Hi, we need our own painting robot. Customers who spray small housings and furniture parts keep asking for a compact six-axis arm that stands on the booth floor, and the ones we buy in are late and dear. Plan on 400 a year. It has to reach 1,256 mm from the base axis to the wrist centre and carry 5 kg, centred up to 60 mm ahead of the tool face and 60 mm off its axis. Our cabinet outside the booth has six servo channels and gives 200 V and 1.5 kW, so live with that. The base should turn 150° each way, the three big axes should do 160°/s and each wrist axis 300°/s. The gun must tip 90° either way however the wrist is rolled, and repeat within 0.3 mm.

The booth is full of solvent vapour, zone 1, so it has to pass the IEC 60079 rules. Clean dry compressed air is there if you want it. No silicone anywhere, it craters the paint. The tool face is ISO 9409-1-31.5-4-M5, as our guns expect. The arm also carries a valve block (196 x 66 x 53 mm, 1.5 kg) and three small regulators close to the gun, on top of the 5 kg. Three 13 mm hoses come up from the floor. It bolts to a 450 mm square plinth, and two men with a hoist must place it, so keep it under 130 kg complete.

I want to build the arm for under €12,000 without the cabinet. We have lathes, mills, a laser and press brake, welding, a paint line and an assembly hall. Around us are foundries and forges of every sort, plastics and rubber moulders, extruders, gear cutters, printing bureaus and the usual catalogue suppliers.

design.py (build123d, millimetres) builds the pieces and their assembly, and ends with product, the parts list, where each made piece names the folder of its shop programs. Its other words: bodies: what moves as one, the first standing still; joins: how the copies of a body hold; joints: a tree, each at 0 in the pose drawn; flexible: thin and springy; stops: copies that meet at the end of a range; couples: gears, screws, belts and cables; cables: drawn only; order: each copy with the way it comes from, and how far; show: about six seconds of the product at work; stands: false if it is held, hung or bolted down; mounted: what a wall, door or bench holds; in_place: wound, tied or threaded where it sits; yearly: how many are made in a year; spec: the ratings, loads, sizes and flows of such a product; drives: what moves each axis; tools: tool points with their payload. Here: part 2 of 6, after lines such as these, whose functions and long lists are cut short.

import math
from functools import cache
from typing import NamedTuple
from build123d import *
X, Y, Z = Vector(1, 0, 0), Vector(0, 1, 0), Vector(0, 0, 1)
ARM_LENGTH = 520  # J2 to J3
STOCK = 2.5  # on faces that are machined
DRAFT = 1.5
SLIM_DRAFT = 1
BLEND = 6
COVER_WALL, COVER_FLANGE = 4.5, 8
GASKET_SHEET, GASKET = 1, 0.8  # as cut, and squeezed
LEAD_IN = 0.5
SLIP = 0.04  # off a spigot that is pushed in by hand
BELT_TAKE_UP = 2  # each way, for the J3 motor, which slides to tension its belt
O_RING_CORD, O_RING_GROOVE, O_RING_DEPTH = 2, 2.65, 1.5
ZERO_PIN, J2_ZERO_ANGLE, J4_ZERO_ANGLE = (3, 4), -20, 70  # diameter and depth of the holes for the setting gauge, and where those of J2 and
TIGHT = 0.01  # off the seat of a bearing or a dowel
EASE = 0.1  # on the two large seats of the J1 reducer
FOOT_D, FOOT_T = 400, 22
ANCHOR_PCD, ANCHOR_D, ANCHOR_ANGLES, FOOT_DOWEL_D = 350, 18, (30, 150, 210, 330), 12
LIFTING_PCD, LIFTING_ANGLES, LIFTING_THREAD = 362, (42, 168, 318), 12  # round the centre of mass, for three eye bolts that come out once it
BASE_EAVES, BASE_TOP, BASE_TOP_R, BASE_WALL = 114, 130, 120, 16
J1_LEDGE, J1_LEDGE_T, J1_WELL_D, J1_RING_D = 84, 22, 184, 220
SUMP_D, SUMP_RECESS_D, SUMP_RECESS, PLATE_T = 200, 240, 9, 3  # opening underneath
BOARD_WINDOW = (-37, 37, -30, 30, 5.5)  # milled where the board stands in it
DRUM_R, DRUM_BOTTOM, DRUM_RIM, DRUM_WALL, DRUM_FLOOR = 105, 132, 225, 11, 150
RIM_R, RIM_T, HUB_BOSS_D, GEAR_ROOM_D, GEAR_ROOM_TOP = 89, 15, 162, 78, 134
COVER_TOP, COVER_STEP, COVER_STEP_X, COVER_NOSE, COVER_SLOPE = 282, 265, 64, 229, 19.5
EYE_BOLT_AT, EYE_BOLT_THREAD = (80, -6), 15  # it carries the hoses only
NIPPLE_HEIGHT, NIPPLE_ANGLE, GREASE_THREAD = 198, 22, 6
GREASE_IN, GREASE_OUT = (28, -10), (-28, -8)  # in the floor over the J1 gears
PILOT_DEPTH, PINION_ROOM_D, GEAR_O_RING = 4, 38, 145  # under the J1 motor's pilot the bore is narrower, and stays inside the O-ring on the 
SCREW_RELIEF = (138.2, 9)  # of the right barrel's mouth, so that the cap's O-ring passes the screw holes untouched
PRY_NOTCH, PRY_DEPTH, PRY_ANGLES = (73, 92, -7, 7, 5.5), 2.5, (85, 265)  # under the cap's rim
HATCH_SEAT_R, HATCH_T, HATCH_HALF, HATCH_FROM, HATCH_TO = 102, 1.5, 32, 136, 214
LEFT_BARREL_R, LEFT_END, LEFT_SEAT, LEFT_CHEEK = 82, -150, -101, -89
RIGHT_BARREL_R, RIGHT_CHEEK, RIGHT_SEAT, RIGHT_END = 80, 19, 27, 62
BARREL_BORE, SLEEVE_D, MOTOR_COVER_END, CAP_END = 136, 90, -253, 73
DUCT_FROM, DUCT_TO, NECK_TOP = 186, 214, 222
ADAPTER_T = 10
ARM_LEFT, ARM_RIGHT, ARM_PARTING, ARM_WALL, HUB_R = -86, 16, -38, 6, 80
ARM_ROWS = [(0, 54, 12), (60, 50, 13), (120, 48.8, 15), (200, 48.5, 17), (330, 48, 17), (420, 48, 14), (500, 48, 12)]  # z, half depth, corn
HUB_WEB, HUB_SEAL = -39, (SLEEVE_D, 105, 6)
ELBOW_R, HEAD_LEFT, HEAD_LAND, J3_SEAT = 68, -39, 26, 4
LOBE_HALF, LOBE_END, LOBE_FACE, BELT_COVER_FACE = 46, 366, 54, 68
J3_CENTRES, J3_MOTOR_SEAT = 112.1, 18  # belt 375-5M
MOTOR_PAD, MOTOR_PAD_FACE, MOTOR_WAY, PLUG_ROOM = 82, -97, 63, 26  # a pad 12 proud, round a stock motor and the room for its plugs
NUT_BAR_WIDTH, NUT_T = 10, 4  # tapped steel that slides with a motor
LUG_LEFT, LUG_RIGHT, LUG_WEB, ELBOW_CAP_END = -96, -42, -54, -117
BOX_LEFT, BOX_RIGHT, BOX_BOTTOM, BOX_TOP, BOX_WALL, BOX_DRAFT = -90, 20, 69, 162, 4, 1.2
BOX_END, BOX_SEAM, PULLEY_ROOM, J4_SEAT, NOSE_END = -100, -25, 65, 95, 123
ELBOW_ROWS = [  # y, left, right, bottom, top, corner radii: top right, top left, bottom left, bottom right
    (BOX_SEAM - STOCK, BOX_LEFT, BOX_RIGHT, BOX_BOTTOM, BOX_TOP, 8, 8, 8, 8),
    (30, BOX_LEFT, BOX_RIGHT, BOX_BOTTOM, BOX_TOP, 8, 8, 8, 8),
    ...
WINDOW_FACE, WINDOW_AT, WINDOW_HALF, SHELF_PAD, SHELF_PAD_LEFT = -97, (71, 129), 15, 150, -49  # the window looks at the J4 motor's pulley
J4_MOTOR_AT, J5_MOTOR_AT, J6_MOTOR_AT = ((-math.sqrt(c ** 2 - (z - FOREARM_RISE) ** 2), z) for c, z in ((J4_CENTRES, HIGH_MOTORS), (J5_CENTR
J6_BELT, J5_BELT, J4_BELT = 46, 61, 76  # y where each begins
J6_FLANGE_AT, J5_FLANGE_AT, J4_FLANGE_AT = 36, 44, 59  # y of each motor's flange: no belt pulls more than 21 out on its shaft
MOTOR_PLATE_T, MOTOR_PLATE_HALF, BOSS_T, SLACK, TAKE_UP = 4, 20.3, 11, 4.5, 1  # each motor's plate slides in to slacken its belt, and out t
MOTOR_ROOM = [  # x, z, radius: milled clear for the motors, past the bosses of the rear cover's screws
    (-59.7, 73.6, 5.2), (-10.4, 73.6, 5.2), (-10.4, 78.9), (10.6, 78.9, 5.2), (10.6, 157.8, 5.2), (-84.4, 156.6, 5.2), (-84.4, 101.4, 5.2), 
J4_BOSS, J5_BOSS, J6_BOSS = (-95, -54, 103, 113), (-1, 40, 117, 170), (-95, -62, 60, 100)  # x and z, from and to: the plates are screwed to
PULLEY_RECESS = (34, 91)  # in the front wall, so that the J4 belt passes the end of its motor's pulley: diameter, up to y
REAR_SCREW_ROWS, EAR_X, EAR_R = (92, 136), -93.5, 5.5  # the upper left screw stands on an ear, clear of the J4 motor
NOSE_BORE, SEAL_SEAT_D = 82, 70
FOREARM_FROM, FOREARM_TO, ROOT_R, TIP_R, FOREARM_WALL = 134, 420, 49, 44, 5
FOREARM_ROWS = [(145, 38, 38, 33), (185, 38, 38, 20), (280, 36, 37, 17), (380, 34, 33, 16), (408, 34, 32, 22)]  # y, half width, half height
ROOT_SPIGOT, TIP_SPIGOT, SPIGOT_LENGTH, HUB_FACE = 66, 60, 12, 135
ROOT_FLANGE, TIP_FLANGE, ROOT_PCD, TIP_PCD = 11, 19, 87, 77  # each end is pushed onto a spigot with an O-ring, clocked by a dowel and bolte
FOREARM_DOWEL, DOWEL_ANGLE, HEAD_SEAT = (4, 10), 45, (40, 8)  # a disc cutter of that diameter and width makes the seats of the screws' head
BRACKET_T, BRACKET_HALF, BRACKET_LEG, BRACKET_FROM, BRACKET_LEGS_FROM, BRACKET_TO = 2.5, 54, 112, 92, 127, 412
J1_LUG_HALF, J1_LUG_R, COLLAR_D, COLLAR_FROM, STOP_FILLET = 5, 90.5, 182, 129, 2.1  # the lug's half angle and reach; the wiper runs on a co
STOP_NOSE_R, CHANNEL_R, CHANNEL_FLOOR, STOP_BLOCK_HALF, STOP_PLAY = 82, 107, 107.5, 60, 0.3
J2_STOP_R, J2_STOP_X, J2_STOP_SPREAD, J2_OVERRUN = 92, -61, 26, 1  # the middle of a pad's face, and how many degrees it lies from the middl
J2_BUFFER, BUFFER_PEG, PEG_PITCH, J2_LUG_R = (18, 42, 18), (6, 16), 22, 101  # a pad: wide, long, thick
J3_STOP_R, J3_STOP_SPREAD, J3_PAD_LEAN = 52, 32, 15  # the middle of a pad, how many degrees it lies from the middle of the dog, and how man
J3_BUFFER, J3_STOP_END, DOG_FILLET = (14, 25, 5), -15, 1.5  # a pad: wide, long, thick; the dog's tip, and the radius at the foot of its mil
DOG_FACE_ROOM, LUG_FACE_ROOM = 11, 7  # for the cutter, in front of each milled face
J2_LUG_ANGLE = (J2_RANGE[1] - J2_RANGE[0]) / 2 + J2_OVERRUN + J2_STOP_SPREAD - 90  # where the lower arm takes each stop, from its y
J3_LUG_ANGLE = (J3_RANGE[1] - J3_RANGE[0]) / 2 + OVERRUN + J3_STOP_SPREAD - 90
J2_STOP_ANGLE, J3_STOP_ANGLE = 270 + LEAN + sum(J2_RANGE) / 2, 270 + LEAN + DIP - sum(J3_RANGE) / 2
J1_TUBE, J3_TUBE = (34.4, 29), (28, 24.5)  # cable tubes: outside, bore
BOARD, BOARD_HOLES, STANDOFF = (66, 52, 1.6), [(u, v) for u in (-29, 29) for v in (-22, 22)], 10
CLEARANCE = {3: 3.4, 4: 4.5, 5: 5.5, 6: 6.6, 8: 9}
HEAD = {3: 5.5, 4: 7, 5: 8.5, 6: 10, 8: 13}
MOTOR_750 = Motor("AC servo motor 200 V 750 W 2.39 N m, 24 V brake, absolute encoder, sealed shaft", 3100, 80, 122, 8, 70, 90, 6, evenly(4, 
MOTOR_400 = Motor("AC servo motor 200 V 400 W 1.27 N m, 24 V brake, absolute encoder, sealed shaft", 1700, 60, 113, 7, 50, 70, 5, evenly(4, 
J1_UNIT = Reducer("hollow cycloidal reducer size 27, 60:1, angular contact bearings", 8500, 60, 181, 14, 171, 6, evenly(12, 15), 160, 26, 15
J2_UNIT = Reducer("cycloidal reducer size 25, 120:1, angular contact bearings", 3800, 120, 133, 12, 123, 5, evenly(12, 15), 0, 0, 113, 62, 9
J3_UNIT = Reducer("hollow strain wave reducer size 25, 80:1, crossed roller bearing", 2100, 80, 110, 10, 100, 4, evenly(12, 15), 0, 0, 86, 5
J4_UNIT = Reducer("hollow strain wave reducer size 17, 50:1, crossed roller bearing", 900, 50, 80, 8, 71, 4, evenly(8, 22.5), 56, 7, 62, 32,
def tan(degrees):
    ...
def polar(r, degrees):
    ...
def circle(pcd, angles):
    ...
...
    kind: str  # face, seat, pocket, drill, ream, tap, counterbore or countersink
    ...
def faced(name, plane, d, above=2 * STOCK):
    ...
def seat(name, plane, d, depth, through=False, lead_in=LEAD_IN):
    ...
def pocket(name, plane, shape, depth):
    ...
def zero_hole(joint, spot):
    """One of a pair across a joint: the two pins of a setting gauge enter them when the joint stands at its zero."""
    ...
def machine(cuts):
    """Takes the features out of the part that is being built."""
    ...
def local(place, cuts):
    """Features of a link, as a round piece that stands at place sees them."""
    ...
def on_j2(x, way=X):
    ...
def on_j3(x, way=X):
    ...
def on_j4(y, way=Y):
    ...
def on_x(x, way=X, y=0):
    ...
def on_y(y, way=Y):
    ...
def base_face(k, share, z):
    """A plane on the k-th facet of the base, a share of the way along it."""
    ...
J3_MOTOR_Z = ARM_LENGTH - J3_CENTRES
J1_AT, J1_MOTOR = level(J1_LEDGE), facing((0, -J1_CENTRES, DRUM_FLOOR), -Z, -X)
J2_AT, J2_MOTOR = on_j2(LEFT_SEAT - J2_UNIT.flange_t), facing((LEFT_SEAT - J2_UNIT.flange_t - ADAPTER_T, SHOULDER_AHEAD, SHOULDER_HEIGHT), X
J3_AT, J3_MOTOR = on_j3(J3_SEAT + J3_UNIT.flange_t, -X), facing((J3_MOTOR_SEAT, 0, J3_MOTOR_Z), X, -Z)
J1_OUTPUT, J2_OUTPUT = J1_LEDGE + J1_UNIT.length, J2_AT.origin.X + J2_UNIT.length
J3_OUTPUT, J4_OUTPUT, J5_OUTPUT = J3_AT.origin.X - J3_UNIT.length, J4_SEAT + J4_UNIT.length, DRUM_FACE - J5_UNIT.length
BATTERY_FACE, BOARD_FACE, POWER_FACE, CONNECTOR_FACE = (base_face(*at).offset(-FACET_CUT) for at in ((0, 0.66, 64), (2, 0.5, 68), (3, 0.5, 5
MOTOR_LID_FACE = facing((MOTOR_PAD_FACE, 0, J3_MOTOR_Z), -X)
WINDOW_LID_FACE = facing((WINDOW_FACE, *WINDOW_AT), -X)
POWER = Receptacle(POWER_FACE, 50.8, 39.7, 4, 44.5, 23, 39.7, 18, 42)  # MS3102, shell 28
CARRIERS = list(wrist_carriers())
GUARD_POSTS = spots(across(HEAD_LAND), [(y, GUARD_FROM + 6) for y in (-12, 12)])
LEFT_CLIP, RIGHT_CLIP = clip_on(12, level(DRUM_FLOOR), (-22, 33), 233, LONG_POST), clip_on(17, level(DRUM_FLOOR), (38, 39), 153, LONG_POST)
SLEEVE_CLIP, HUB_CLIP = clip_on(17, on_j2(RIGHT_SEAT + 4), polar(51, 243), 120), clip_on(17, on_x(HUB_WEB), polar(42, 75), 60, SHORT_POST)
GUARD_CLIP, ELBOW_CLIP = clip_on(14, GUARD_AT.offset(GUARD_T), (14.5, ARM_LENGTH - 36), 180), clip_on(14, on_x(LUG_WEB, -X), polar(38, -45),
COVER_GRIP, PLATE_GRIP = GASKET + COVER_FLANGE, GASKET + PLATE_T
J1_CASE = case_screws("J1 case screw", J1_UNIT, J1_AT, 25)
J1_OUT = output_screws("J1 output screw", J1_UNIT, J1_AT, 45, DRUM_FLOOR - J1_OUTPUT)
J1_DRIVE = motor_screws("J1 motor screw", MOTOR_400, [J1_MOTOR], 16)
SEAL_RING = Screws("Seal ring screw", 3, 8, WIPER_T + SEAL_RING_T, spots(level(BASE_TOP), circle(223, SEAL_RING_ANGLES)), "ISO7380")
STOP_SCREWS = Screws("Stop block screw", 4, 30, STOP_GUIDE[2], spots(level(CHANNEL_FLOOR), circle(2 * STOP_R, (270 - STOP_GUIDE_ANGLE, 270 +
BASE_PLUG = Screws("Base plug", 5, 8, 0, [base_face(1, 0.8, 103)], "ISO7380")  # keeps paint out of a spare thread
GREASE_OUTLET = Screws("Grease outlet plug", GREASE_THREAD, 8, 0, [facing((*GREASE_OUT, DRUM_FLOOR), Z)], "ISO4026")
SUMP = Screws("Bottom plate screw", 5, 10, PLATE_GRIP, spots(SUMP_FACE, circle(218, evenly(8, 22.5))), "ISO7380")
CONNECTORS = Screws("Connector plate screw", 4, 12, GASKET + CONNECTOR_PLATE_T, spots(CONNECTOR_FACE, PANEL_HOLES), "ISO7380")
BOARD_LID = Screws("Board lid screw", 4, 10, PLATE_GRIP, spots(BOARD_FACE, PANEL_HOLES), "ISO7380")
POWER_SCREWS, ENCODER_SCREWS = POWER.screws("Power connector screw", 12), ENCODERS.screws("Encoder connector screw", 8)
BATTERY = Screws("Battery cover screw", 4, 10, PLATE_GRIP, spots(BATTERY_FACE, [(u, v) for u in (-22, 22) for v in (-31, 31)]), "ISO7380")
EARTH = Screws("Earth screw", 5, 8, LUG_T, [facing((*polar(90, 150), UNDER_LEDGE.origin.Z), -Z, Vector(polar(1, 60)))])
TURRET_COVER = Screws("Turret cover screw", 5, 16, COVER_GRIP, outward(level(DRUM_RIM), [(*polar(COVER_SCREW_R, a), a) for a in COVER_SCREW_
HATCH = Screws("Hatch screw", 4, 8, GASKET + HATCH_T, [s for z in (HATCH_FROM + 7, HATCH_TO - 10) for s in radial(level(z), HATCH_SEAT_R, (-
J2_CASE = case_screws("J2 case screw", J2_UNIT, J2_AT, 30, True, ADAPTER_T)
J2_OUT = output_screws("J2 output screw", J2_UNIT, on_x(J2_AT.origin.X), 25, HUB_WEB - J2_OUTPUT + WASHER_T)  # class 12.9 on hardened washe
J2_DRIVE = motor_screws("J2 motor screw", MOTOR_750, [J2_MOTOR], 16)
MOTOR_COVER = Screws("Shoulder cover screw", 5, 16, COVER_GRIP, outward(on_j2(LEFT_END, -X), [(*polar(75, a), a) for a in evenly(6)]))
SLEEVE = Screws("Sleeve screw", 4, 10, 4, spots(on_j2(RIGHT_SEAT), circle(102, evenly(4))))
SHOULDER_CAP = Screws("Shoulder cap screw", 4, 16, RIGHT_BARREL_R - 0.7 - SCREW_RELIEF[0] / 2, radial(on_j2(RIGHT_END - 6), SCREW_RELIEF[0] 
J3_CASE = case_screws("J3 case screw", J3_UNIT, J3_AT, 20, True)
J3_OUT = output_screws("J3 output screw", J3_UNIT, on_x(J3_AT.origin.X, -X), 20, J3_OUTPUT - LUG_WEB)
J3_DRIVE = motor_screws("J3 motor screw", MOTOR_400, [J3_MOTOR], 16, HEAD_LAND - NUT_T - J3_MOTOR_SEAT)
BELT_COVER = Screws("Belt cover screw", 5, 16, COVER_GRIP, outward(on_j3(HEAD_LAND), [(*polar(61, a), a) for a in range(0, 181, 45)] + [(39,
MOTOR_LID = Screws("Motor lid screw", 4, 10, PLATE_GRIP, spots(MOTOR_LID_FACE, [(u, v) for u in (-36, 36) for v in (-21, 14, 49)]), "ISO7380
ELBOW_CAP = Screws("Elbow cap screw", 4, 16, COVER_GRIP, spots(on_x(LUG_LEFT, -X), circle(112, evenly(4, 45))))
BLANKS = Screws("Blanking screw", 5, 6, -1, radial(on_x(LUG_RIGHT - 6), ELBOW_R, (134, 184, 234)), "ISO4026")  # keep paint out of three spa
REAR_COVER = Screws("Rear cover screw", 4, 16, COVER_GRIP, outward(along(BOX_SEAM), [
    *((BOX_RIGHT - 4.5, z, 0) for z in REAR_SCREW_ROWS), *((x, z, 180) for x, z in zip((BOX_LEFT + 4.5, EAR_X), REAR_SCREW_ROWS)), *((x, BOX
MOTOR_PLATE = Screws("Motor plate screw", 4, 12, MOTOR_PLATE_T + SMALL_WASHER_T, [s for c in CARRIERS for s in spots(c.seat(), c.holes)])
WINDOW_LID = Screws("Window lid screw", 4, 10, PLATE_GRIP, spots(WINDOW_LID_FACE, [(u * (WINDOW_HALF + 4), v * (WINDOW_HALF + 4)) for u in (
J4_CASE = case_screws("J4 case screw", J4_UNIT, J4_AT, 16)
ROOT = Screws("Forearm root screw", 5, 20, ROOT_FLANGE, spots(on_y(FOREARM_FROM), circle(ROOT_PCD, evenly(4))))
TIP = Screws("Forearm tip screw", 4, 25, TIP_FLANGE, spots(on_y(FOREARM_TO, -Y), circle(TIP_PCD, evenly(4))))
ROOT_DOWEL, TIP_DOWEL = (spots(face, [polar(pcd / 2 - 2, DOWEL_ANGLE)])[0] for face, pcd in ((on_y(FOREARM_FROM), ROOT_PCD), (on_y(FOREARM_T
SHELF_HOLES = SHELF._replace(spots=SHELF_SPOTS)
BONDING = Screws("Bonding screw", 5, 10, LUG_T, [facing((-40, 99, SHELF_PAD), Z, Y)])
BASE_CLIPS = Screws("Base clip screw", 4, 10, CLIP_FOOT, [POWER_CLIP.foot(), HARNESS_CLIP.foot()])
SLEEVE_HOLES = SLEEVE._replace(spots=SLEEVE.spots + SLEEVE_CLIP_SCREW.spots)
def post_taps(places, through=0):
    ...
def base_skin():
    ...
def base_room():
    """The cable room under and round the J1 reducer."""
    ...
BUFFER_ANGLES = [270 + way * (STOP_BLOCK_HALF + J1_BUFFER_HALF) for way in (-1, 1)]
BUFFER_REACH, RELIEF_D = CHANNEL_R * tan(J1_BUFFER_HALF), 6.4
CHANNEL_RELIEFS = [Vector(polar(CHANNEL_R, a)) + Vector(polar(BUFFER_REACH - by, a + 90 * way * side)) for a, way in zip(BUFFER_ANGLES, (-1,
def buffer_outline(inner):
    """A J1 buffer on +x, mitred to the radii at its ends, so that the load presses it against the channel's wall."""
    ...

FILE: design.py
def channel_sketch():
    """The stop block's way, and a straight bed for the buffer at each end; it is open to the well."""
    with BuildSketch() as channel:
        add(sector(STOP_NOSE_R, CHANNEL_R, 270, STOP_BLOCK_HALF + 1))
        for angle in BUFFER_ANGLES:
            add(outline(buffer_outline(STOP_NOSE_R - 4)), rotation=angle)
        with Locations(CHANNEL_RELIEFS):
            Circle(RELIEF_D / 2)
    return channel.face()


ANCHORS = spots(level(FOOT_T), circle(ANCHOR_PCD, ANCHOR_ANGLES))
BASE_CUTS = [
    faced("Foot", facing((0, 0, 0), -Z), FOOT_D + 10),
    seat("Bottom plate recess", facing((0, 0, 0), -Z), SUMP_RECESS_D, SUMP_RECESS),
    SUMP.taps(),
    Cut("drill", "Anchor holes", [facing((s.origin.X, s.origin.Y, 0), -Z) for s in ANCHORS], ANCHOR_D, FOOT_T + 1, True),
    Cut("ream", "Dowel holes", spots(facing((0, 0, 0), -Z), circle(ANCHOR_PCD, (0, 180))), FOOT_DOWEL_D, FOOT_T + 1, True),
    faced("Top", level(BASE_TOP), 2 * BASE_TOP_R + 10),
    seat("J1 well", level(BASE_TOP), J1_WELL_D, BASE_TOP - J1_LEDGE),
    seat("J1 pilot", level(J1_LEDGE), J1_UNIT.pilot_d + EASE, J1_LEDGE_T + 1, True),
    Cut("counterbore", "Anchor bolt seats", [s.offset(1) for s in ANCHORS], 30, 3),
    J1_CASE.taps(), SEAL_RING.taps(),
    *(pocket(name, face.offset(STOCK), outline(oblong(*sizes, 10)), STOCK) for name, face, sizes in (
        ("Connector facet", CONNECTOR_FACE, (-60, 60, -44, 52)), ("Board facet", BOARD_FACE, (-60, 60, -44, 52)), ("Battery facet", BATTERY_FACE, (-32, 48, -38, 41)), ("Power facet", POWER_FACE, (-52, 52, -27, 36)))),
    seat("Power connector hole", POWER_FACE, POWER.hole, BASE_WALL + 1, True),
    pocket("Board window", BOARD_FACE, outline(oblong(*BOARD_WINDOW)), STANDOFF),
    Cut("tap", "Lifting threads", flipped(spots(level(0), circle(LIFTING_PCD, LIFTING_ANGLES))), LIFTING_THREAD, FOOT_T, True),
    pocket("Stop channel", level(BASE_TOP), channel_sketch(), BASE_TOP - CHANNEL_FLOOR), STOP_SCREWS.taps(),
    CONNECTORS.taps(), BOARD_LID.taps(), BATTERY.taps(), POWER_SCREWS.taps(), EARTH.taps(), BASE_CLIPS.taps(), BASE_PLUG.taps(), zero_hole("J1", base_face(3, 0.5, BASE_EAVES - 8))]


def casting(skin, room, cuts):
    """A hollow casting, machined."""
    with BuildPart() as piece:
        add(skin)
        add(room, mode=Mode.SUBTRACT)
        machine(cuts)
    return piece.part


@cache
def make_base():
    return casting(base_skin(), base_room(), BASE_CUTS)


# ---------------------------------------------------------------- turret

LEFT_NECK = [(-60, 20), (-60, 80), (LEFT_CHEEK - 1, 108, 8), (LEFT_CHEEK - 1, 190), (LEFT_END + 3, 190), (LEFT_END + 3, 105, 30), (-96, 20)]
RIGHT_NECK = [(RIGHT_CHEEK + 1, 60), (80, 50), (RIGHT_END - 4, 100, 30), (RIGHT_END - 4, 190), (RIGHT_CHEEK + 1, 190)]
J2_STOP = outward(on_j2(J2_STOP_X), [(0, 0, J2_STOP_ANGLE)])[0]


def pad_seat(way):
    """The face of the turret's lug on which a J2 buffer lies; its x points away from J2."""
    out, on = (J2_STOP.from_local_coords(polar(1, way * a)) - J2_STOP.origin for a in (J2_STOP_SPREAD, J2_STOP_SPREAD + 90))
    return Plane(J2_STOP.origin + out * J2_STOP_R, out, on).offset(-J2_BUFFER[2])


PAD_SEATS, PEG_SPOTS = [pad_seat(way) for way in (-1, 1)], [(0, way * PEG_PITCH / 2) for way in (-1, 1)]
PEGS = [s for face in PAD_SEATS for s in spots(face, PEG_SPOTS)]
J2_STOP_LUG = [(*tuple(J2_STOP.to_local_coords(PAD_SEATS[k].from_local_coords((u, 0))))[:2], 1.5) for k, u in ((0, -9), (0, 15), (1, 15), (1, -9))]
J2_STOP_BOSS, J2_STOP_BOSS_BOTTOM = (-136, LEFT_CHEEK - 3, 118, 186, 4), 136


def drum_radius(z):
    return DRUM_R - (DRUM_RIM - z) * tan(SLIM_DRAFT)


@cache
def turret_skin():
    boss, boss_bottom, bottom = HUB_BOSS_D / 2 + STOCK, J1_OUTPUT - 2 - STOCK, DRUM_BOTTOM - STOCK
    collar, collar_bottom = COLLAR_D / 2 + STOCK, COLLAR_FROM - STOCK
    with BuildPart() as skin:
        turned([(0, boss_bottom), (boss, boss_bottom), (boss + 0.5, collar_bottom, 3), (collar, collar_bottom), (collar + 0.5, bottom), (drum_radius(bottom), bottom, 1),
                (drum_radius(DRUM_RIM + STOCK), DRUM_RIM + STOCK), (0, DRUM_RIM + STOCK)])
        prism(level(NECK_TOP), LEFT_NECK, 168 - NECK_TOP, DRAFT)
        prism(level(NECK_TOP), RIGHT_NECK, 178 - NECK_TOP, DRAFT)
        rod(on_j2(0), 2 * LEFT_BARREL_R, LEFT_END - STOCK, LEFT_CHEEK)
        rod(on_j2(0), 2 * RIGHT_BARREL_R, RIGHT_CHEEK, RIGHT_END + STOCK)
        fillet(inside_corners(skin.part).filter_by(lambda e: (e @ 0.5).Y < DRUM_R + 5), BLEND / 2)
        prism(level(collar_bottom), oblong(-11, 11, boss - 8, collar - 0.8, 2), boss_bottom - collar_bottom, DRAFT)  # stock for the J1 stop lug
        prism(level(DUCT_FROM), oblong(*J2_STOP_BOSS), J2_STOP_BOSS_BOTTOM - DUCT_FROM, DRAFT)  # the J2 stop lug and its boss
        prism(J2_STOP.offset(J2_BUFFER[1] / 2), J2_STOP_LUG, J2_STOP_BOSS[1] - 6 - J2_STOP_X - J2_BUFFER[1] / 2)
    return skin.part


@cache
def turret_room():
    """The drum, a cable duct to each cheek, and the two barrels."""
    inside, cored = DRUM_R - DRUM_WALL, BARREL_BORE - 2 * STOCK
    with BuildPart() as room:
        turned([(0, DRUM_FLOOR + STOCK), (inside, DRUM_FLOOR + STOCK, 4), (inside, DRUM_RIM - RIM_T - 5), (RIM_R, DRUM_RIM - RIM_T), (RIM_R, DRUM_RIM + 2 * STOCK), (0, DRUM_RIM + 2 * STOCK)])
        rod(Plane.XY, GEAR_ROOM_D - 2 * STOCK, J1_OUTPUT - 3 * STOCK, GEAR_ROOM_TOP - STOCK)
        rod(Plane.XY, J1_TUBE[0] - 2 * STOCK, J1_OUTPUT, DRUM_RIM)
        prism(level(DUCT_FROM), [(-50, 55), (-118, 120, 6), (-118, 175), (-138, 175), (-138, 111, 20), (-65, 40)], DUCT_TO - DUCT_FROM)
        prism(level(DUCT_FROM), oblong(RIGHT_SEAT + 0.5, 44, 60, 178), DUCT_TO - DUCT_FROM)
        rod(on_j2(0), cored, LEFT_END - 2 * STOCK, LEFT_SEAT - STOCK)
        rod(on_j2(0), J2_UNIT.body_d - 2 * STOCK, LEFT_END, LEFT_CHEEK + 1)
        rod(on_j2(0), cored, RIGHT_SEAT + STOCK, RIGHT_END + 2 * STOCK)
        rod(on_j2(0), SLEEVE_D - 2 * STOCK, RIGHT_CHEEK - 1, RIGHT_END)
        prism(along(-inside + 12), oblong(-36, 36, 160, 198, 8), 2 * DRUM_WALL + 4)  # behind the hatch
        for spot in HATCH.spots[2:]:
            rod(spot, 11, -13, 0, Mode.SUBTRACT)  # a boss keeps the thread blind
    return room.part


def hatch_seat():
    """The band that a 20 mm cutter sweeps along the hatch's seat."""
    r = HATCH_SEAT_R + 10
    with BuildSketch() as band:
        SlotArc(Edge.make_three_point_arc(*(polar(r, 90 + a) for a in (-HATCH_HALF - 1, 0, HATCH_HALF + 1))), 20)
    return band.face()


def corners_at(sketch, r, middle, half):
    """The corners of a lug or nose that lie at that radius."""
    return sketch.vertices().filter_by(lambda v: min((Vector(v) - Vector(polar(r, middle + way * half))).length for way in (-1, 1)) < 0.1)


def boss_sketch():
    """The turret's boss, with the J1 stop lug at its front."""
    with BuildSketch() as boss:
        Circle(HUB_BOSS_D / 2)
        add(sector(HUB_BOSS_D / 2 - 1, J1_LUG_R, 90, J1_LUG_HALF))
        fillet(corners_at(boss, HUB_BOSS_D / 2, 90, J1_LUG_HALF), STOP_FILLET)
        fillet(corners_at(boss, J1_LUG_R, 90, J1_LUG_HALF), 1)
    return boss.face()


UNDER_TURRET = facing((0, 0, J1_OUTPUT - 2), -Z)
NIPPLE_AT, GREASE_FITTING_AT = radial(level(NIPPLE_HEIGHT), drum_radius(NIPPLE_HEIGHT + 5), [NIPPLE_ANGLE])[0], facing((*GREASE_IN, DRUM_FLOOR), Z)

TURRET_CUTS = [
    faced("Boss", UNDER_TURRET, COLLAR_D + 10),
    seat("J1 output pilot", UNDER_TURRET, J1_UNIT.out_d + EASE, 2),
    pocket("Wiper land", UNDER_TURRET.offset(1), annulus(COLLAR_D, 2 * DRUM_R + 4), DRUM_BOTTOM - UNDER_TURRET.origin.Z + 1),
    pocket("Stop race", UNDER_TURRET.offset(1), Face(disc(COLLAR_D + 4).outer_wire(), [boss_sketch().mirror(Plane.XZ).outer_wire()]), COLLAR_FROM - UNDER_TURRET.origin.Z + 1),
    pocket("O-ring groove", UNDER_TURRET.offset(-2), annulus(J1_UNIT.out_d + EASE - 2 * O_RING_GROOVE, J1_UNIT.out_d + EASE), O_RING_DEPTH),
    seat("Gear room", UNDER_TURRET.offset(-2), GEAR_ROOM_D, GEAR_ROOM_TOP - J1_OUTPUT, lead_in=0),
    pocket("Hatch seat", facing((0, 0, DRUM_BOTTOM - 1), -Z), hatch_seat(), HATCH_TO + 2 - DRUM_BOTTOM),
    Cut("drill", "J1 output screws", flipped(J1_OUT.spots), CLEARANCE[8], J1_OUT.grip + STOCK + 1, True),
    faced("Rim", level(DRUM_RIM), 2 * DRUM_R + 8),
    faced("Floor", level(DRUM_FLOOR), 2 * RIM_R - 2),
    seat("J1 motor pilot", flipped([J1_MOTOR])[0], MOTOR_400.pilot_d, PILOT_DEPTH),
    seat("Pinion room", flipped([J1_MOTOR.offset(PILOT_DEPTH)])[0], PINION_ROOM_D, DRUM_FLOOR - PILOT_DEPTH - J1_OUTPUT + 1, True, 0),
    seat("Cable tube seat", level(DRUM_FLOOR), J1_TUBE[0], DRUM_FLOOR - GEAR_ROOM_TOP + 1, True),
    J1_DRIVE.taps(), TURRET_COVER.taps(),
    faced("Left end", on_j2(LEFT_END, -X), 2 * LEFT_BARREL_R + 10),
    seat("Left barrel", on_j2(LEFT_END, -X), BARREL_BORE, LEFT_SEAT - LEFT_END),
    seat("J2 pilot", on_j2(LEFT_SEAT, -X), J2_UNIT.body_d, LEFT_CHEEK - LEFT_SEAT + 1, True),
    J2_CASE.taps(LEFT_CHEEK - LEFT_SEAT), MOTOR_COVER.taps(),
    faced("Right end", on_j2(RIGHT_END), 2 * RIGHT_BARREL_R + 10),
    seat("Screw relief", on_j2(RIGHT_END), *SCREW_RELIEF),
    seat("Right barrel", on_j2(RIGHT_END - SCREW_RELIEF[1]), BARREL_BORE, RIGHT_END - SCREW_RELIEF[1] - RIGHT_SEAT, lead_in=0.7),
    Cut("pocket", "Pry notches", outward(on_j2(RIGHT_END), [(0, 0, a) for a in PRY_ANGLES]), 0, PRY_DEPTH, shape=outline(oblong(*PRY_NOTCH))),
    seat("Sleeve seat", on_j2(RIGHT_SEAT), SLEEVE_D, RIGHT_SEAT - RIGHT_CHEEK + 1, True),
    SLEEVE_HOLES.taps(RIGHT_SEAT - RIGHT_CHEEK), SHOULDER_CAP.holes(), SHOULDER_CAP.sinks(1.2), HATCH.taps(), post_taps([LEFT_CLIP.seat, RIGHT_CLIP.seat]),
    Cut("ream", "Buffer pegs", PEGS, BUFFER_PEG[0] - 2 * TIGHT, BUFFER_PEG[1] / 2 + 0.5),
    Cut("tap", "Grease nipple", [NIPPLE_AT], GREASE_THREAD, DRUM_WALL, True),
    Cut("tap", "Grease ports", [GREASE_FITTING_AT, *GREASE_OUTLET.spots], GREASE_THREAD, DRUM_FLOOR - GEAR_ROOM_TOP, True),
    zero_hole("J1", facing((0, drum_radius(DRUM_BOTTOM + 10), DRUM_BOTTOM + 10), Y)), zero_hole("J2", radial(on_j2(LEFT_CHEEK - 6), LEFT_BARREL_R, [J2_ZERO_ANGLE])[0])]


@cache
def make_turret():
    return casting(turret_skin(), turret_room(), TURRET_CUTS)


def turret_cover_body(wall, bottom):
    """Tall over the J1 motor, a step lower on the right, and sloping at the front to let the lower arm lean back and run into its buffer."""
    r = DRUM_R - wall
    with BuildPart() as body:
        turned([(0, bottom), (r, bottom), (r - 1.2, COVER_TOP - 14 - wall / 2, 3), (r - 14 + wall / 2, COVER_TOP - wall, 3), (0, COVER_TOP - wall)])
        step = COVER_STEP - wall
        prism(along(DRUM_R + 10), [(COVER_STEP_X - wall, step, 3), (DRUM_R - 12 - wall / 2, step, 3), (DRUM_R + 8 - wall * 1.5, step - 19), (150, step - 19), (150, 300), (COVER_STEP_X - 28 - wall, 300), (COVER_STEP_X - 1 - wall, step + 8, 3)], 2 * DRUM_R + 20, mode=Mode.SUBTRACT)
        nose = COVER_NOSE - 1.1 * wall
        prism(across(-DRUM_R - 10), [(DRUM_R + 10, nose - 10 * tan(COVER_SLOPE)), (DRUM_R + 10, 300), (DRUM_R - (300 - nose) / tan(COVER_SLOPE), 300)], 2 * DRUM_R + 20, mode=Mode.SUBTRACT)
    return body.part


def grooved_skin(body, screws, height, radius=6.5):
    with BuildPart() as skin:
        add(body)
        for spot in screws.spots:
            groove(spot, radius, screws.grip + 1.5, height)
    return skin.part


def grooved_room(body, screws, height, radius=6.5, wall=COVER_WALL - 0.5):
    with BuildPart() as room:
        add(body)
        for spot in screws.spots:
            groove(spot, radius + wall, -3 * STOCK, height)
    return room.part


def cover_cuts(screws, face, d):
    """A cover is faced on its rim, drilled, and spot-faced at the foot of each groove."""
    rim = flipped([face.offset(GASKET)])[0]
    return [faced("Rim", rim, d), Cut("drill", screws.name + "s", flipped([s.offset(GASKET) for s in screws.spots]), CLEARANCE[screws.size], COVER_FLANGE + 2, True), screws.sinks(2)]


EYE_BOLT = facing((*EYE_BOLT_AT, COVER_STEP), Z)


@cache
def turret_cover_skin():
    return grooved_skin(turret_cover_body(0, DRUM_RIM + GASKET - STOCK), TURRET_COVER, 70)


@cache
def turret_cover_room():
    with BuildPart() as room:
        add(grooved_room(turret_cover_body(COVER_WALL + 1, DRUM_RIM - 2 * STOCK), TURRET_COVER, 70))
        rod(EYE_BOLT, 22, -24, 0, Mode.SUBTRACT)
    return room.part


TURRET_COVER_CUTS = [*cover_cuts(TURRET_COVER, level(DRUM_RIM), 2 * DRUM_R + 10), Cut("tap", "Eye bolt", [EYE_BOLT], 8, EYE_BOLT_THREAD + 2)]


@cache
def make_turret_cover():
    return casting(turret_cover_skin(), turret_cover_room(), TURRET_COVER_CUTS)


def shoulder_cover_body(wall, bottom):
    r, top = LEFT_BARREL_R - wall, LEFT_END - MOTOR_COVER_END - wall
    with BuildPart() as body:
        turned([(0, bottom), (r, bottom), (r - 3, top - 12 + wall / 2, 4), (r - 15 + wall / 2, top, 4), (0, top)], on_j2(LEFT_END, -X))
    return body.part


@cache
def shoulder_cover_skin():
    return grooved_skin(shoulder_cover_body(0, GASKET - STOCK), MOTOR_COVER, 110)


@cache
def shoulder_cover_room():
    return grooved_room(shoulder_cover_body(COVER_WALL + 0.5, -2 * STOCK), MOTOR_COVER, 110)


SHOULDER_COVER_CUTS = cover_cuts(MOTOR_COVER, on_j2(LEFT_END, -X), 2 * LEFT_BARREL_R + 10)


@cache
def make_shoulder_cover():
    return casting(shoulder_cover_skin(), shoulder_cover_room(), SHOULDER_COVER_CUTS)


# ---------------------------------------------------------------- lower arm

def arm_section(half, radius, wall=0):
    return cast_section(ARM_LEFT + 1 + wall, ARM_RIGHT - 1 - wall, wall - half, half - wall, [radius - wall] * 4, ARM_PARTING)


def arm_tube(wall, start, end):
    return Solid.make_loft([(level(z) * outline(arm_section(half, radius, wall))).outer_wire() for z, half, radius in flowing(ARM_ROWS, 21) if start <= z <= end])


def lobe(wall=0):
    """The part of the arm's head, and of its cover, that reaches down over the J3 motor."""
    half, end = LOBE_HALF - wall, LOBE_END + wall
    return [(-half, end, 34 - wall), (half, end, 34 - wall), (half, ARM_LENGTH), (-half, ARM_LENGTH)]


def both_sides(corners):
    """An outline given by (radius, angle, corner radius) at the front of the lower arm, and its mirror image at the back."""
    front = [(*polar(r, a), size) for r, a, size in corners]
    return front, [(-u, v, size) for u, v, size in front[::-1]]


def j3_pad(plane, angle, way):
    """The middle of a J3 buffer that stands at an angle and looks that way round. It leans, so that the blow runs along the dog."""
    spot = outward(plane, [(*polar(J3_STOP_R, angle), angle - way * J3_PAD_LEAN)])[0]
    return Plane(spot.origin, spot.x_dir, spot.y_dir * way)


J2_LUG = [(HUB_R - 6, J2_LUG_ANGLE, 0), (J2_LUG_R, J2_LUG_ANGLE, 1.5), (J2_LUG_R, J2_LUG_ANGLE + 14, 20), (J2_LUG_R - 8, J2_LUG_ANGLE + 38, 0), (HUB_R - 6, J2_LUG_ANGLE + 32, 0)]
J3_LUG = [(J3_STOP_R - 6, J3_LUG_ANGLE + 1, 2), (ELBOW_R - 2, J3_LUG_ANGLE - 4, 0), (ELBOW_R - 2, J3_LUG_ANGLE + 31, 0), (J3_STOP_R - 6, J3_LUG_ANGLE + 23, 3)]
PADS_AT_LUGS = [j3_pad(on_j3(HEAD_LEFT - 1), angle, way) for angle, way in ((J3_LUG_ANGLE, 1), (180 - J3_LUG_ANGLE, -1))]
J3_LUG_FACES = [facing(pad.offset((J3_BUFFER[2] - LUG_FACE_ROOM) / 2).origin, -X, pad.x_dir) for pad in PADS_AT_LUGS]


@cache
def lower_arm_skin():
    t, land, right = tan(DRAFT), HEAD_LAND + STOCK, ARM_RIGHT + STOCK
    with BuildPart() as skin:
        add(arm_tube(0, 0, ARM_LENGTH))
        turned([(0, ARM_LEFT - 9), (ELBOW_R + 3.6, ARM_LEFT - 9), (ELBOW_R + 2, HEAD_LEFT - 0.5), (0, HEAD_LEFT - 0.5)], on_j3(0), Mode.SUBTRACT)  # room for the elbow's lug
        turned([(0, ARM_LEFT), (HUB_R - (ARM_PARTING - ARM_LEFT) * t, ARM_LEFT, 3), (HUB_R, ARM_PARTING), (HUB_R - (right - ARM_PARTING) * t, right), (0, right)], on_x(0))
        turned([(0, HEAD_LEFT - 0.5), (ELBOW_R, HEAD_LEFT - 0.5), (ELBOW_R, ARM_PARTING), (ELBOW_R - (land - ARM_PARTING) * tan(SLIM_DRAFT), land), (0, land)], on_j3(0))
        prism(across(-6), lobe(), land + 6, SLIM_DRAFT)
        pad = MOTOR_PAD / 2
        prism(across(ARM_LEFT + 14), oblong(-pad, pad, J3_MOTOR_Z - pad - PLUG_ROOM, J3_MOTOR_Z + pad - 1.5, 18), MOTOR_PAD_FACE - STOCK - ARM_LEFT - 14, SLIM_DRAFT)
        fillet(inside_corners(skin.part).filter_by(lambda e: abs((e @ 0.5).X - HEAD_LEFT) > 1 or e.length < 50), BLEND)
        for lug in both_sides(J2_LUG):
            prism(across(ARM_PARTING), lug, ARM_LEFT + 4 - ARM_PARTING, DRAFT)
    return skin.part


@cache
def lower_arm_room():
    """The cable way from the hub to the head, and the seats of both reducers."""
    way, race, race_floor = MOTOR_WAY / 2 + 0.3, J3_STOP_R + J3_BUFFER[0] / 2 + 2.5, J3_SEAT - 16
    with BuildPart() as room:
        add(arm_tube(ARM_WALL, 25, 475))
        rod(on_x(0), HUB_SEAL[1] + 10, 5, ARM_RIGHT, Mode.SUBTRACT)
        rod(on_x(0), 2 * HUB_R - 16, ARM_LEFT - 1, HUB_WEB + STOCK, Mode.SUBTRACT)
        rod(on_j3(0), 2 * ELBOW_R + 16, ARM_LEFT - 1, HEAD_LEFT + ARM_WALL, Mode.SUBTRACT)
        rod(on_j3(0), J3_UNIT.flange_d + 12, ARM_LEFT, HEAD_LAND, Mode.SUBTRACT)
        rod(on_j3(0), 2 * race + 8, ARM_LEFT, race_floor + 4.5, Mode.SUBTRACT)
        turned([(0, HUB_WEB + STOCK), (HUB_R - 9, HUB_WEB + STOCK, 4), (HUB_R - 9, 5, 4), (48, 5), (48, ARM_RIGHT + 2 * STOCK), (0, ARM_RIGHT + 2 * STOCK)], on_x(0))
        turned([(0, ARM_LEFT - 1), (J2_UNIT.body_d / 2 + 4, ARM_LEFT - 1), (J2_UNIT.body_d / 2 + 3, J2_OUTPUT - 2, 1), (0, J2_OUTPUT - 2)], on_x(0))
        rod(on_x(0), 44, ARM_LEFT, 0)
        turned([(0, HEAD_LEFT - 1), (race, HEAD_LEFT - 1), (race - 0.7, race_floor, 3), (J3_UNIT.body_d / 2 - STOCK, race_floor), (J3_UNIT.body_d / 2 - STOCK, J3_SEAT + STOCK),
                (J3_UNIT.flange_d / 2 + 1 - STOCK, J3_SEAT + STOCK), (J3_UNIT.flange_d / 2 + 1 - STOCK, HEAD_LAND + 2 * STOCK), (0, HEAD_LAND + 2 * STOCK)], on_j3(0))
        for lug in both_sides(J3_LUG):
            prism(on_j3(J3_SEAT - 15), lug, HEAD_LEFT + 13 - J3_SEAT, DRAFT, Mode.SUBTRACT)
        prism(across(MOTOR_PAD_FACE - 2 * STOCK), oblong(-way, way, J3_MOTOR_Z - way - BELT_TAKE_UP, J3_MOTOR_Z + way + BELT_TAKE_UP, 10), J3_MOTOR_SEAT - MOTOR_PAD_FACE + STOCK)
        prism(MOTOR_LID_FACE.offset(2 * STOCK), oblong(-way, way, 0, way + PLUG_ROOM, 10), -30)
        rod(J3_MOTOR, MOTOR_400.pilot_d - 2 * STOCK, -10, HEAD_LAND + 2 * STOCK - J3_MOTOR_SEAT)
        prism(across(0), oblong(-18, 8, 445, 458, 4), HEAD_LAND + 2 * STOCK)  # the harness comes up inside the belt's loop, so that the belt lifts off over it
    return room.part


NUT_BAR_HALF = MOTOR_400.pcd / math.sqrt(8)
NUT_BARS = spots(J3_MOTOR.offset(HEAD_LAND - NUT_T - J3_MOTOR_SEAT), [(0, -NUT_BAR_HALF), (0, NUT_BAR_HALF)])
LOWER_ARM_CUTS = [
    faced("Hub", on_x(ARM_RIGHT), 2 * HUB_R + 2, HEAD_LAND + 2 * STOCK - ARM_RIGHT),
    seat("Lip seal seat", on_x(ARM_RIGHT), HUB_SEAL[1], HUB_SEAL[2]),
    faced("Hub web", on_x(HUB_WEB), 94),
    pocket("Cover land", across(HEAD_LAND + 2 * STOCK), outline(oblong(-80, 80, LOBE_END - 12, ARM_LENGTH + 80, 10)), 2 * STOCK),
    seat("J3 well", on_j3(HEAD_LAND), J3_UNIT.flange_d + 2, HEAD_LAND - J3_SEAT),
    seat("J3 pilot", on_j3(J3_SEAT), J3_UNIT.body_d, 17, True),
    pocket("J3 motor pilot", J3_MOTOR.offset(HEAD_LAND - J3_MOTOR_SEAT), long_hole(MOTOR_400.pilot_d + EASE, BELT_TAKE_UP), HEAD_LAND - J3_MOTOR_SEAT + STOCK + 1),
    Cut("pocket", "Nut bar recesses", [s.offset(NUT_T) for s in NUT_BARS], 0, NUT_T, shape=long_hole(NUT_BAR_WIDTH + 0.4, NUT_BAR_HALF + BELT_TAKE_UP)),
    Cut("pocket", "J3 motor slots", flipped(J3_DRIVE.spots), 0, HEAD_LAND - NUT_T - J3_MOTOR_SEAT + 0.5, shape=long_hole(CLEARANCE[J3_DRIVE.size], BELT_TAKE_UP)),
    J3_CASE.taps(), BELT_COVER.taps(),
    seat("J2 output pilot", on_x(J2_OUTPUT - 2, -X), J2_UNIT.out_d, 2),
    Cut("drill", "J2 output screws", flipped(J2_OUT.spots), CLEARANCE[8], J2_OUT.grip + STOCK + 1, True),
    faced("Motor lid pad", spots(MOTOR_LID_FACE, [(0, PLUG_ROOM / 2)])[0], 132),
    pocket("J3 motor seat", facing((J3_MOTOR_SEAT - 2 * STOCK, 0, J3_MOTOR_Z), -X), outline(oblong(-MOTOR_WAY / 2, MOTOR_WAY / 2, -MOTOR_WAY / 2 - BELT_TAKE_UP, MOTOR_WAY / 2 + BELT_TAKE_UP, 10.5)), 2 * STOCK),
    Cut("pocket", "J3 stop faces", J3_LUG_FACES, 0, J3_STOP_END + 2.5 - HEAD_LEFT, shape=long_hole(LUG_FACE_ROOM, J3_BUFFER[0] / 2 + 0.5)),
    MOTOR_LID.taps(), post_taps([HUB_CLIP.seat]), post_taps(GUARD_POSTS, HEAD_LAND - J3_MOTOR_SEAT + STOCK),
    zero_hole("J2", radial(on_x(ARM_LEFT + 8), HUB_R - (ARM_PARTING - ARM_LEFT - 8) * tan(DRAFT), [J2_ZERO_ANGLE])[0]), zero_hole("J3", radial(on_j3(HEAD_LEFT + 19), ELBOW_R, [0])[0])]


@cache
def make_lower_arm():
    return casting(lower_arm_skin(), lower_arm_room(), LOWER_ARM_CUTS)


def belt_cover_body(wall, bottom):
    r, top, rim = ELBOW_R - 1 - wall, BELT_COVER_FACE - wall, HEAD_LAND + bottom
    with BuildPart() as body:
        turned([(0, rim), (r, rim), (r - 1, top - 10 + wall / 2, 8 - wall), (r - 13 + wall / 2, top, 12 - wall), (0, top)], on_j3(0))
        loft([across(x) * outline(lobe(wall + by)) for x, by in ((rim, 0.6), (LOBE_FACE - 12 - wall / 2, 1.4), (LOBE_FACE - wall, 11 - wall / 2))], ruled=True)
    return body.part


@cache
def belt_cover_skin():
    return grooved_skin(belt_cover_body(0, GASKET - STOCK), BELT_COVER, 50, 6)


@cache
def belt_cover_room():
    return grooved_room(belt_cover_body(4, -2 * STOCK), BELT_COVER, 50, 6, 3.5)


BELT_COVER_CUTS = cover_cuts(BELT_COVER, facing((HEAD_LAND, 0, 480), X), 260)


@cache
def make_belt_cover():
    return casting(belt_cover_skin(), belt_cover_room(), BELT_COVER_CUTS)


# ---------------------------------------------------------------- elbow

WINDOW = oblong(-WINDOW_HALF, WINDOW_HALF, -WINDOW_HALF, WINDOW_HALF, 6)


def box_section(wall=0):
    return inset(cast_section(BOX_LEFT, BOX_RIGHT, BOX_BOTTOM, BOX_TOP, [8] * 4, draft=BOX_DRAFT), wall)


DOG_SEATS = [j3_pad(on_x(J3_STOP_END - J3_BUFFER[1] / 2), J3_STOP_ANGLE + way * J3_STOP_SPREAD, way).offset(-J3_BUFFER[2] / 2) for way in (-1, 1)]


def j3_dog():
    """The dog of the J3 stop as it is cast, with stock on both ends."""
    inner, outer, height = J3_STOP_R - J3_BUFFER[0] / 2, J3_STOP_R + J3_BUFFER[0] / 2, J3_STOP_END - LUG_RIGHT
    taper = height * tan(SLIM_DRAFT)
    between_ends = [tuple(DOG_SEATS[k].from_local_coords((u, 0, STOCK + 1)))[1:] for k, u in ((0, -20), (0, 30), (1, 30), (1, -20))]
    with BuildPart() as dog:
        turned([(inner - 3, -1), (outer + 3, -1), (outer + 3, 0), (outer, 0, 2), (outer - taper, height), (inner + taper, height), (inner, 0, 2), (inner - 3, 0)], on_x(LUG_RIGHT))
        prism(on_x(LUG_RIGHT - 2), between_ends, height + 4, DRAFT, Mode.INTERSECT)
    return dog.part


@cache
def elbow_housing_skin():
    left = LUG_LEFT - STOCK
    with BuildPart() as skin:
        loft([along(y) * outline(cast_section(*sizes[:4], sizes[4:], draft=BOX_DRAFT)) for y, *sizes in flowing(ELBOW_ROWS, 19)])
        turned([(0, left), (ELBOW_R - (LUG_RIGHT - left) * tan(SLIM_DRAFT), left), (ELBOW_R, LUG_RIGHT), (0, LUG_RIGHT)], on_x(0))
        prism(across(LUG_RIGHT - 0.5), [(BOX_SEAM + 2, 40), (36, 40), (45, 53, 12), (76, 60, 6), (76, 84), (BOX_SEAM + 2, 84)], BOX_LEFT + 3 - LUG_RIGHT, SLIM_DRAFT)  # web from the lug up to the box
        prism(WINDOW_LID_FACE.offset(-19), oblong(-WINDOW_HALF - 10, WINDOW_HALF + 10, -WINDOW_HALF - 10, WINDOW_HALF + 10, 7), 19 + STOCK, 2)
        fillet(inside_corners(skin.part).filter_by(lambda e: (e @ 0.5).Z > 78), BLEND / 2)
        prism(across(BOX_LEFT + 1), oblong(BOX_SEAM - STOCK, BOX_SEAM + 16, REAR_SCREW_ROWS[1] - EAR_R - 1.5, REAR_SCREW_ROWS[1] + EAR_R + 1.5, 2), EAR_X - EAR_R - BOX_LEFT - 1, DRAFT)  # ear
        add(j3_dog())
    return skin.part


@cache
def elbow_housing_room():
    """The motor room, the dry pulley room and the lug, with the cable way between."""
    with BuildPart() as room:
        prism(along(PULLEY_ROOM), box_section(BOX_WALL), PULLEY_ROOM - BOX_SEAM + 2 * STOCK)
        for spot in REAR_COVER.spots:
            groove(spot, 4.5, -20, 3 * STOCK, draft=0)
        loft([along(y) * outline(oblong(*sizes)) for y, *sizes in ((PULLEY_ROOM, -85, 16, 75.5, 155.5, 6), (72, -83.5, 28, 71, 154.5, 12), (J4_SEAT - 9, -81.5, 28, 71, 153, 14))], ruled=True)
        rod(facing((J4_MOTOR_AT[0], 0, J4_MOTOR_AT[1]), Y), PULLEY_RECESS[0], J4_BELT, PULLEY_RECESS[1])
        prism(WINDOW_LID_FACE.offset(2 * STOCK), WINDOW, -24)
        rod(on_j4(0), J4_UNIT.pilot_d - 2 * STOCK, J4_SEAT - 12, NOSE_END)
        rod(on_j4(0), NOSE_BORE - 2 * STOCK, J4_SEAT + STOCK, NOSE_END + 2 * STOCK)
        for carrier, boss in zip(CARRIERS, (J4_BOSS, J5_BOSS, J6_BOSS)):
            prism(carrier.seat().offset(STOCK), oblong(*boss, 4), -STOCK - BOSS_T, mode=Mode.SUBTRACT)
    with BuildPart() as lug:
        turned([(0, LUG_LEFT - 2 * STOCK), (ELBOW_R - 8, LUG_LEFT - 2 * STOCK), (ELBOW_R - 8, LUG_WEB - STOCK, 5), (0, LUG_WEB - STOCK)], on_x(0))
        for spot in ELBOW_CAP.spots:
            rod(spot, 14, LUG_LEFT - LUG_WEB, 3 * STOCK, Mode.SUBTRACT)
        rod(on_x(0), J3_TUBE[0] - 2 * STOCK, LUG_LEFT, LUG_RIGHT + 1)
        prism(level(40), oblong(-82, -58, -12, 22, 6), 44)
        add(room.part)
    return lug.part


J4_PLATE_ROOM, J5_PLATE_ROOM = oblong(-84.4, -37, 101.4, 156.7, 7.1), [(-43, 110, 7.1), (10.6, 110, 7.1), (10.6, 157.8, 7.1), (-43, 157.2, 7.1)]
DOG_FACES = [facing(s.offset(DOG_FACE_ROOM / 2).origin + X * (J3_BUFFER[1] / 2 + 1), X, s.x_dir) for s in DOG_SEATS]

ELBOW_HOUSING_CUTS = [
    faced("Lug rim", on_x(LUG_LEFT, -X), 2 * ELBOW_R + 4),
    faced("Lug web", on_x(LUG_WEB, -X), 88),
    faced("Window pad", WINDOW_LID_FACE, 72),
    ELBOW_CAP.taps(), WINDOW_LID.taps(),
    seat("J3 output pilot", on_x(LUG_RIGHT), J3_UNIT.out_d, LUG_RIGHT - J3_OUTPUT),
    Cut("pocket", "Dog faces", DOG_FACES, 0, J3_BUFFER[1] + 1 + DOG_FILLET, shape=long_hole(DOG_FACE_ROOM, J3_BUFFER[0] / 2 + 3), corner=DOG_FILLET),
    seat("Cable tube seat", on_x(LUG_WEB, -X), J3_TUBE[0], LUG_RIGHT - LUG_WEB + 1, True),
    J3_OUT.holes(),
    pocket("Rear rim", along(BOX_SEAM - 2 * STOCK), outline(oblong(BOX_LEFT - 10, BOX_RIGHT + 10, BOX_BOTTOM - 1, BOX_TOP + 10, 10)), 2 * STOCK),
    pocket("Motor room", along(BOX_SEAM), outline(MOTOR_ROOM), J6_FLANGE_AT + MOTOR_PLATE_T - BOX_SEAM),
    *(pocket(name, CARRIERS[2].seat(), outline(room), y - J6_FLANGE_AT) for name, room, y in (("J4 plate seat", J4_PLATE_ROOM, J4_FLANGE_AT), ("J5 plate seat", J5_PLATE_ROOM, J5_FLANGE_AT))),
    MOTOR_PLATE.taps(BOSS_T), REAR_COVER.taps(),
    faced("Nose", on_j4(NOSE_END), 140),
    seat("J4 well", on_j4(NOSE_END), NOSE_BORE, NOSE_END - J4_SEAT),
    seat("J4 pilot", on_j4(J4_SEAT), J4_UNIT.pilot_d, 10, True),
    J4_CASE.taps()._replace(depth=10.5),
    pocket("Shelf pad", level(BOX_TOP), outline(oblong(SHELF_PAD_LEFT, 60, BRACKET_FROM - 2, NOSE_END + 20, 10)), BOX_TOP - SHELF_PAD),
    SHELF_HOLES.taps(), BONDING.taps(), BLANKS.taps(), post_taps([ELBOW_CLIP.seat], J3_OUTPUT - LUG_WEB),
    zero_hole("J3", radial(on_x(LUG_RIGHT - 6), ELBOW_R, [0])[0]), zero_hole("J4", radial(on_j4(NOSE_END - 7), ROOT_R + 1.2, [J4_ZERO_ANGLE])[0])]


@cache
def make_elbow_housing():
    return casting(elbow_housing_skin(), elbow_housing_room(), ELBOW_HOUSING_CUTS)


def rear_cover_body(wall, start):
    """A box whose rear edges are chamfered, most at the sides."""
    def ring(y, side=0):
        taper = wall + (BOX_SEAM - y) * tan(SLIM_DRAFT)
        return along(y) * outline(oblong(BOX_LEFT + taper + side, BOX_RIGHT - taper - side, BOX_BOTTOM + 0.3 + taper, BOX_TOP - 0.8 - taper - side / 2.5, 7.5 - wall))
    with BuildPart() as body:
        loft([ring(BOX_SEAM + start), ring(BOX_END + 14 + wall / 2), ring(BOX_END + BOX_WALL * bool(wall), 13 - wall / 2)], ruled=True)
        if not wall:
            prism(along(BOX_SEAM + start), oblong(EAR_X - EAR_R, BOX_LEFT + 8, REAR_SCREW_ROWS[1] - EAR_R - 1, REAR_SCREW_ROWS[1] + EAR_R + 1, 4), start + COVER_GRIP + 1.5, DRAFT)  # ear
    return body.part


@cache
def rear_cover_skin():
    return grooved_skin(rear_cover_body(0, STOCK - GASKET), REAR_COVER, 80, 4.3)


@cache
def rear_cover_room():
    return grooved_room(rear_cover_body(BOX_WALL - 0.5, 2 * STOCK), REAR_COVER, 80, 4.3, 3.2)


REAR_COVER_CUTS = cover_cuts(REAR_COVER, facing((-35, BOX_SEAM, 114), -Y), 160)


@cache
def make_rear_cover():
    return casting(rear_cover_skin(), rear_cover_room(), REAR_COVER_CUTS)


# ---------------------------------------------------------------- forearm

def forearm_tube(wall):
    return Solid.make_loft([(along(y) * outline(cast_section(wall - w, w - wall, wall - h, h - wall, [r - wall] * 4))).outer_wire() for y, w, h, r in flowing(FOREARM_ROWS, 17)])


@cache
def forearm_skin():
    root, tip = FOREARM_FROM + ROOT_FLANGE, FOREARM_TO - TIP_FLANGE
    with BuildPart() as skin:
        add(forearm_tube(0))
        turned([(0, FOREARM_FROM - STOCK), (ROOT_R, FOREARM_FROM - STOCK), (ROOT_R, root + 0.5, 1.5), (30, root + 4), (0, root + 4)], on_y(0))
        turned([(0, tip - 4), (28, tip - 4), (TIP_R, tip - 0.5, 1.5), (TIP_R, FOREARM_TO + STOCK), (0, FOREARM_TO + STOCK)], on_y(0))
        fillet(inside_corners(skin.part), BLEND / 2)
    return skin.part


@cache
def forearm_room():
    with BuildPart() as room:
        add(forearm_tube(FOREARM_WALL))
        prism(along(FOREARM_FROM + SPIGOT_LENGTH + 4), oblong(-50, 50, -50, 50), 40, mode=Mode.SUBTRACT)
        prism(along(FOREARM_TO + 10), oblong(-50, 50, -50, 50), SPIGOT_LENGTH + 14, mode=Mode.SUBTRACT)
        rod(on_y(0), ROOT_SPIGOT - 2 * STOCK, FOREARM_FROM - 2 * STOCK, FOREARM_FROM + 30)
        rod(on_y(0), TIP_SPIGOT - 2 * STOCK, FOREARM_TO - 30, FOREARM_TO + 2 * STOCK)
    return room.part


def head_seats(screws):
    """A crescent in the flange's shoulder for the head of each screw."""
    d, width = HEAD_SEAT
    centres = [s.offset(screws.grip + width).origin + Vector(s.origin.X, 0, s.origin.Z).normalized() * (d - HEAD[screws.size] - 0.8) / 2 for s in screws.spots]
    return Cut("seat", screws.name + " seats", [facing(centre, screws.spots[0].z_dir) for centre in centres], d, width)


def dowel_hole(spot, fit):
    return Cut("ream", "Dowel", [spot], FOREARM_DOWEL[0] + fit, FOREARM_DOWEL[1] / 2 + 0.5)


FOREARM_CUTS = [
    faced("Root", on_y(FOREARM_FROM, -Y), 2 * ROOT_R + 10),
    seat("Root socket", on_y(FOREARM_FROM, -Y), ROOT_SPIGOT, SPIGOT_LENGTH + 1, lead_in=1),
    head_seats(ROOT), Cut("drill", ROOT.name + "s", flipped(ROOT.spots), CLEARANCE[ROOT.size], ROOT.grip, True), dowel_hole(flipped([ROOT_DOWEL])[0], 3 * TIGHT),
    faced("Tip", on_y(FOREARM_TO), 2 * TIP_R + 10),
    seat("Tip socket", on_y(FOREARM_TO), TIP_SPIGOT, SPIGOT_LENGTH + 1, lead_in=1),
    head_seats(TIP), Cut("drill", TIP.name + "s", flipped(TIP.spots), CLEARANCE[TIP.size], TIP.grip, True), dowel_hole(flipped([TIP_DOWEL])[0], 3 * TIGHT)]


@cache
def make_forearm():
    return casting(forearm_skin(), forearm_room(), FOREARM_CUTS)


# ---------------------------------------------------------------- turned pieces: a profile of (radius, height), then holes

def round_piece(profile, cuts=()):
    with BuildPart() as piece:
        turned(profile)
        machine(cuts)
    return piece.part


def ring_groove(bore, middle):
    """The groove for an O-ring in a spigot that goes into that bore: from and to, in radius and in height."""
    return bore / 2 - O_RING_DEPTH, bore / 2 + 1, middle - O_RING_GROOVE / 2, middle + O_RING_GROOVE / 2


C = -LEAD_IN  # a chamfered corner of a profile

ADAPTER_AT = on_j2(J2_AT.origin.X, -X)
ADAPTER = [(MOTOR_750.pilot_d / 2, 0), (BARREL_BORE / 2 - SLIP, 0, C), (BARREL_BORE / 2 - SLIP, ADAPTER_T, C), (MOTOR_750.pilot_d / 2, ADAPTER_T, C)]
ADAPTER_CUTS = local(ADAPTER_AT, [J2_CASE.holes(0)._replace(depth=ADAPTER_T), J2_DRIVE.taps(ADAPTER_T)])


def make_motor_adapter():
    return round_piece(ADAPTER, ADAPTER_CUTS)


SLEEVE_AT = on_j2(RIGHT_SEAT)
SLEEVE_PROFILE = [(40, -21, -1), ((SLEEVE_D - SLIP) / 2, -21, -1), ((SLEEVE_D - SLIP) / 2, 0), (56, 0, C), (56, SLEEVE.grip, C), (40, SLEEVE.grip, 3)]
SLEEVE_CUTS = local(SLEEVE_AT, [SLEEVE_HOLES.holes(0)])


def make_shoulder_sleeve():
    return round_piece(SLEEVE_PROFILE, SLEEVE_CUTS)


SHOULDER_CAP_AT, CAP_O_RING, O_RING_AT = on_j2(RIGHT_END), BARREL_BORE - 2 * O_RING_DEPTH, -12.5
CAP_SPIGOT_R, CAP_STEP_R, CAP_STEP = BARREL_BORE / 2 - SLIP, SCREW_RELIEF[0] / 2 - EASE, 0.1 - SCREW_RELIEF[1]
SHOULDER_CAP_PROFILE = [(0, 6), (57, 6, 3), (57, -16, -7), (CAP_SPIGOT_R, -16, -0.8), (CAP_SPIGOT_R, CAP_STEP), (CAP_STEP_R, CAP_STEP), (CAP_STEP_R, 0),
                        (RIGHT_BARREL_R, 0, C), (RIGHT_BARREL_R, 3, 3), (RIGHT_BARREL_R - 11, CAP_END - RIGHT_END, 3), (0, CAP_END - RIGHT_END)]
SHOULDER_CAP_GROOVE = ring_groove(BARREL_BORE, O_RING_AT)
SHOULDER_CAP_CUTS = local(SHOULDER_CAP_AT, [SHOULDER_CAP.taps()])


def make_shoulder_cap():
    with BuildPart() as piece:
        turned(SHOULDER_CAP_PROFILE)
        turned(oblong(*SHOULDER_CAP_GROOVE), mode=Mode.SUBTRACT)
        machine(SHOULDER_CAP_CUTS)
    return piece.part


ELBOW_CAP_AT, ELBOW_CAP_HEIGHT = on_x(LUG_LEFT - GASKET, -X), LUG_LEFT - GASKET - ELBOW_CAP_END
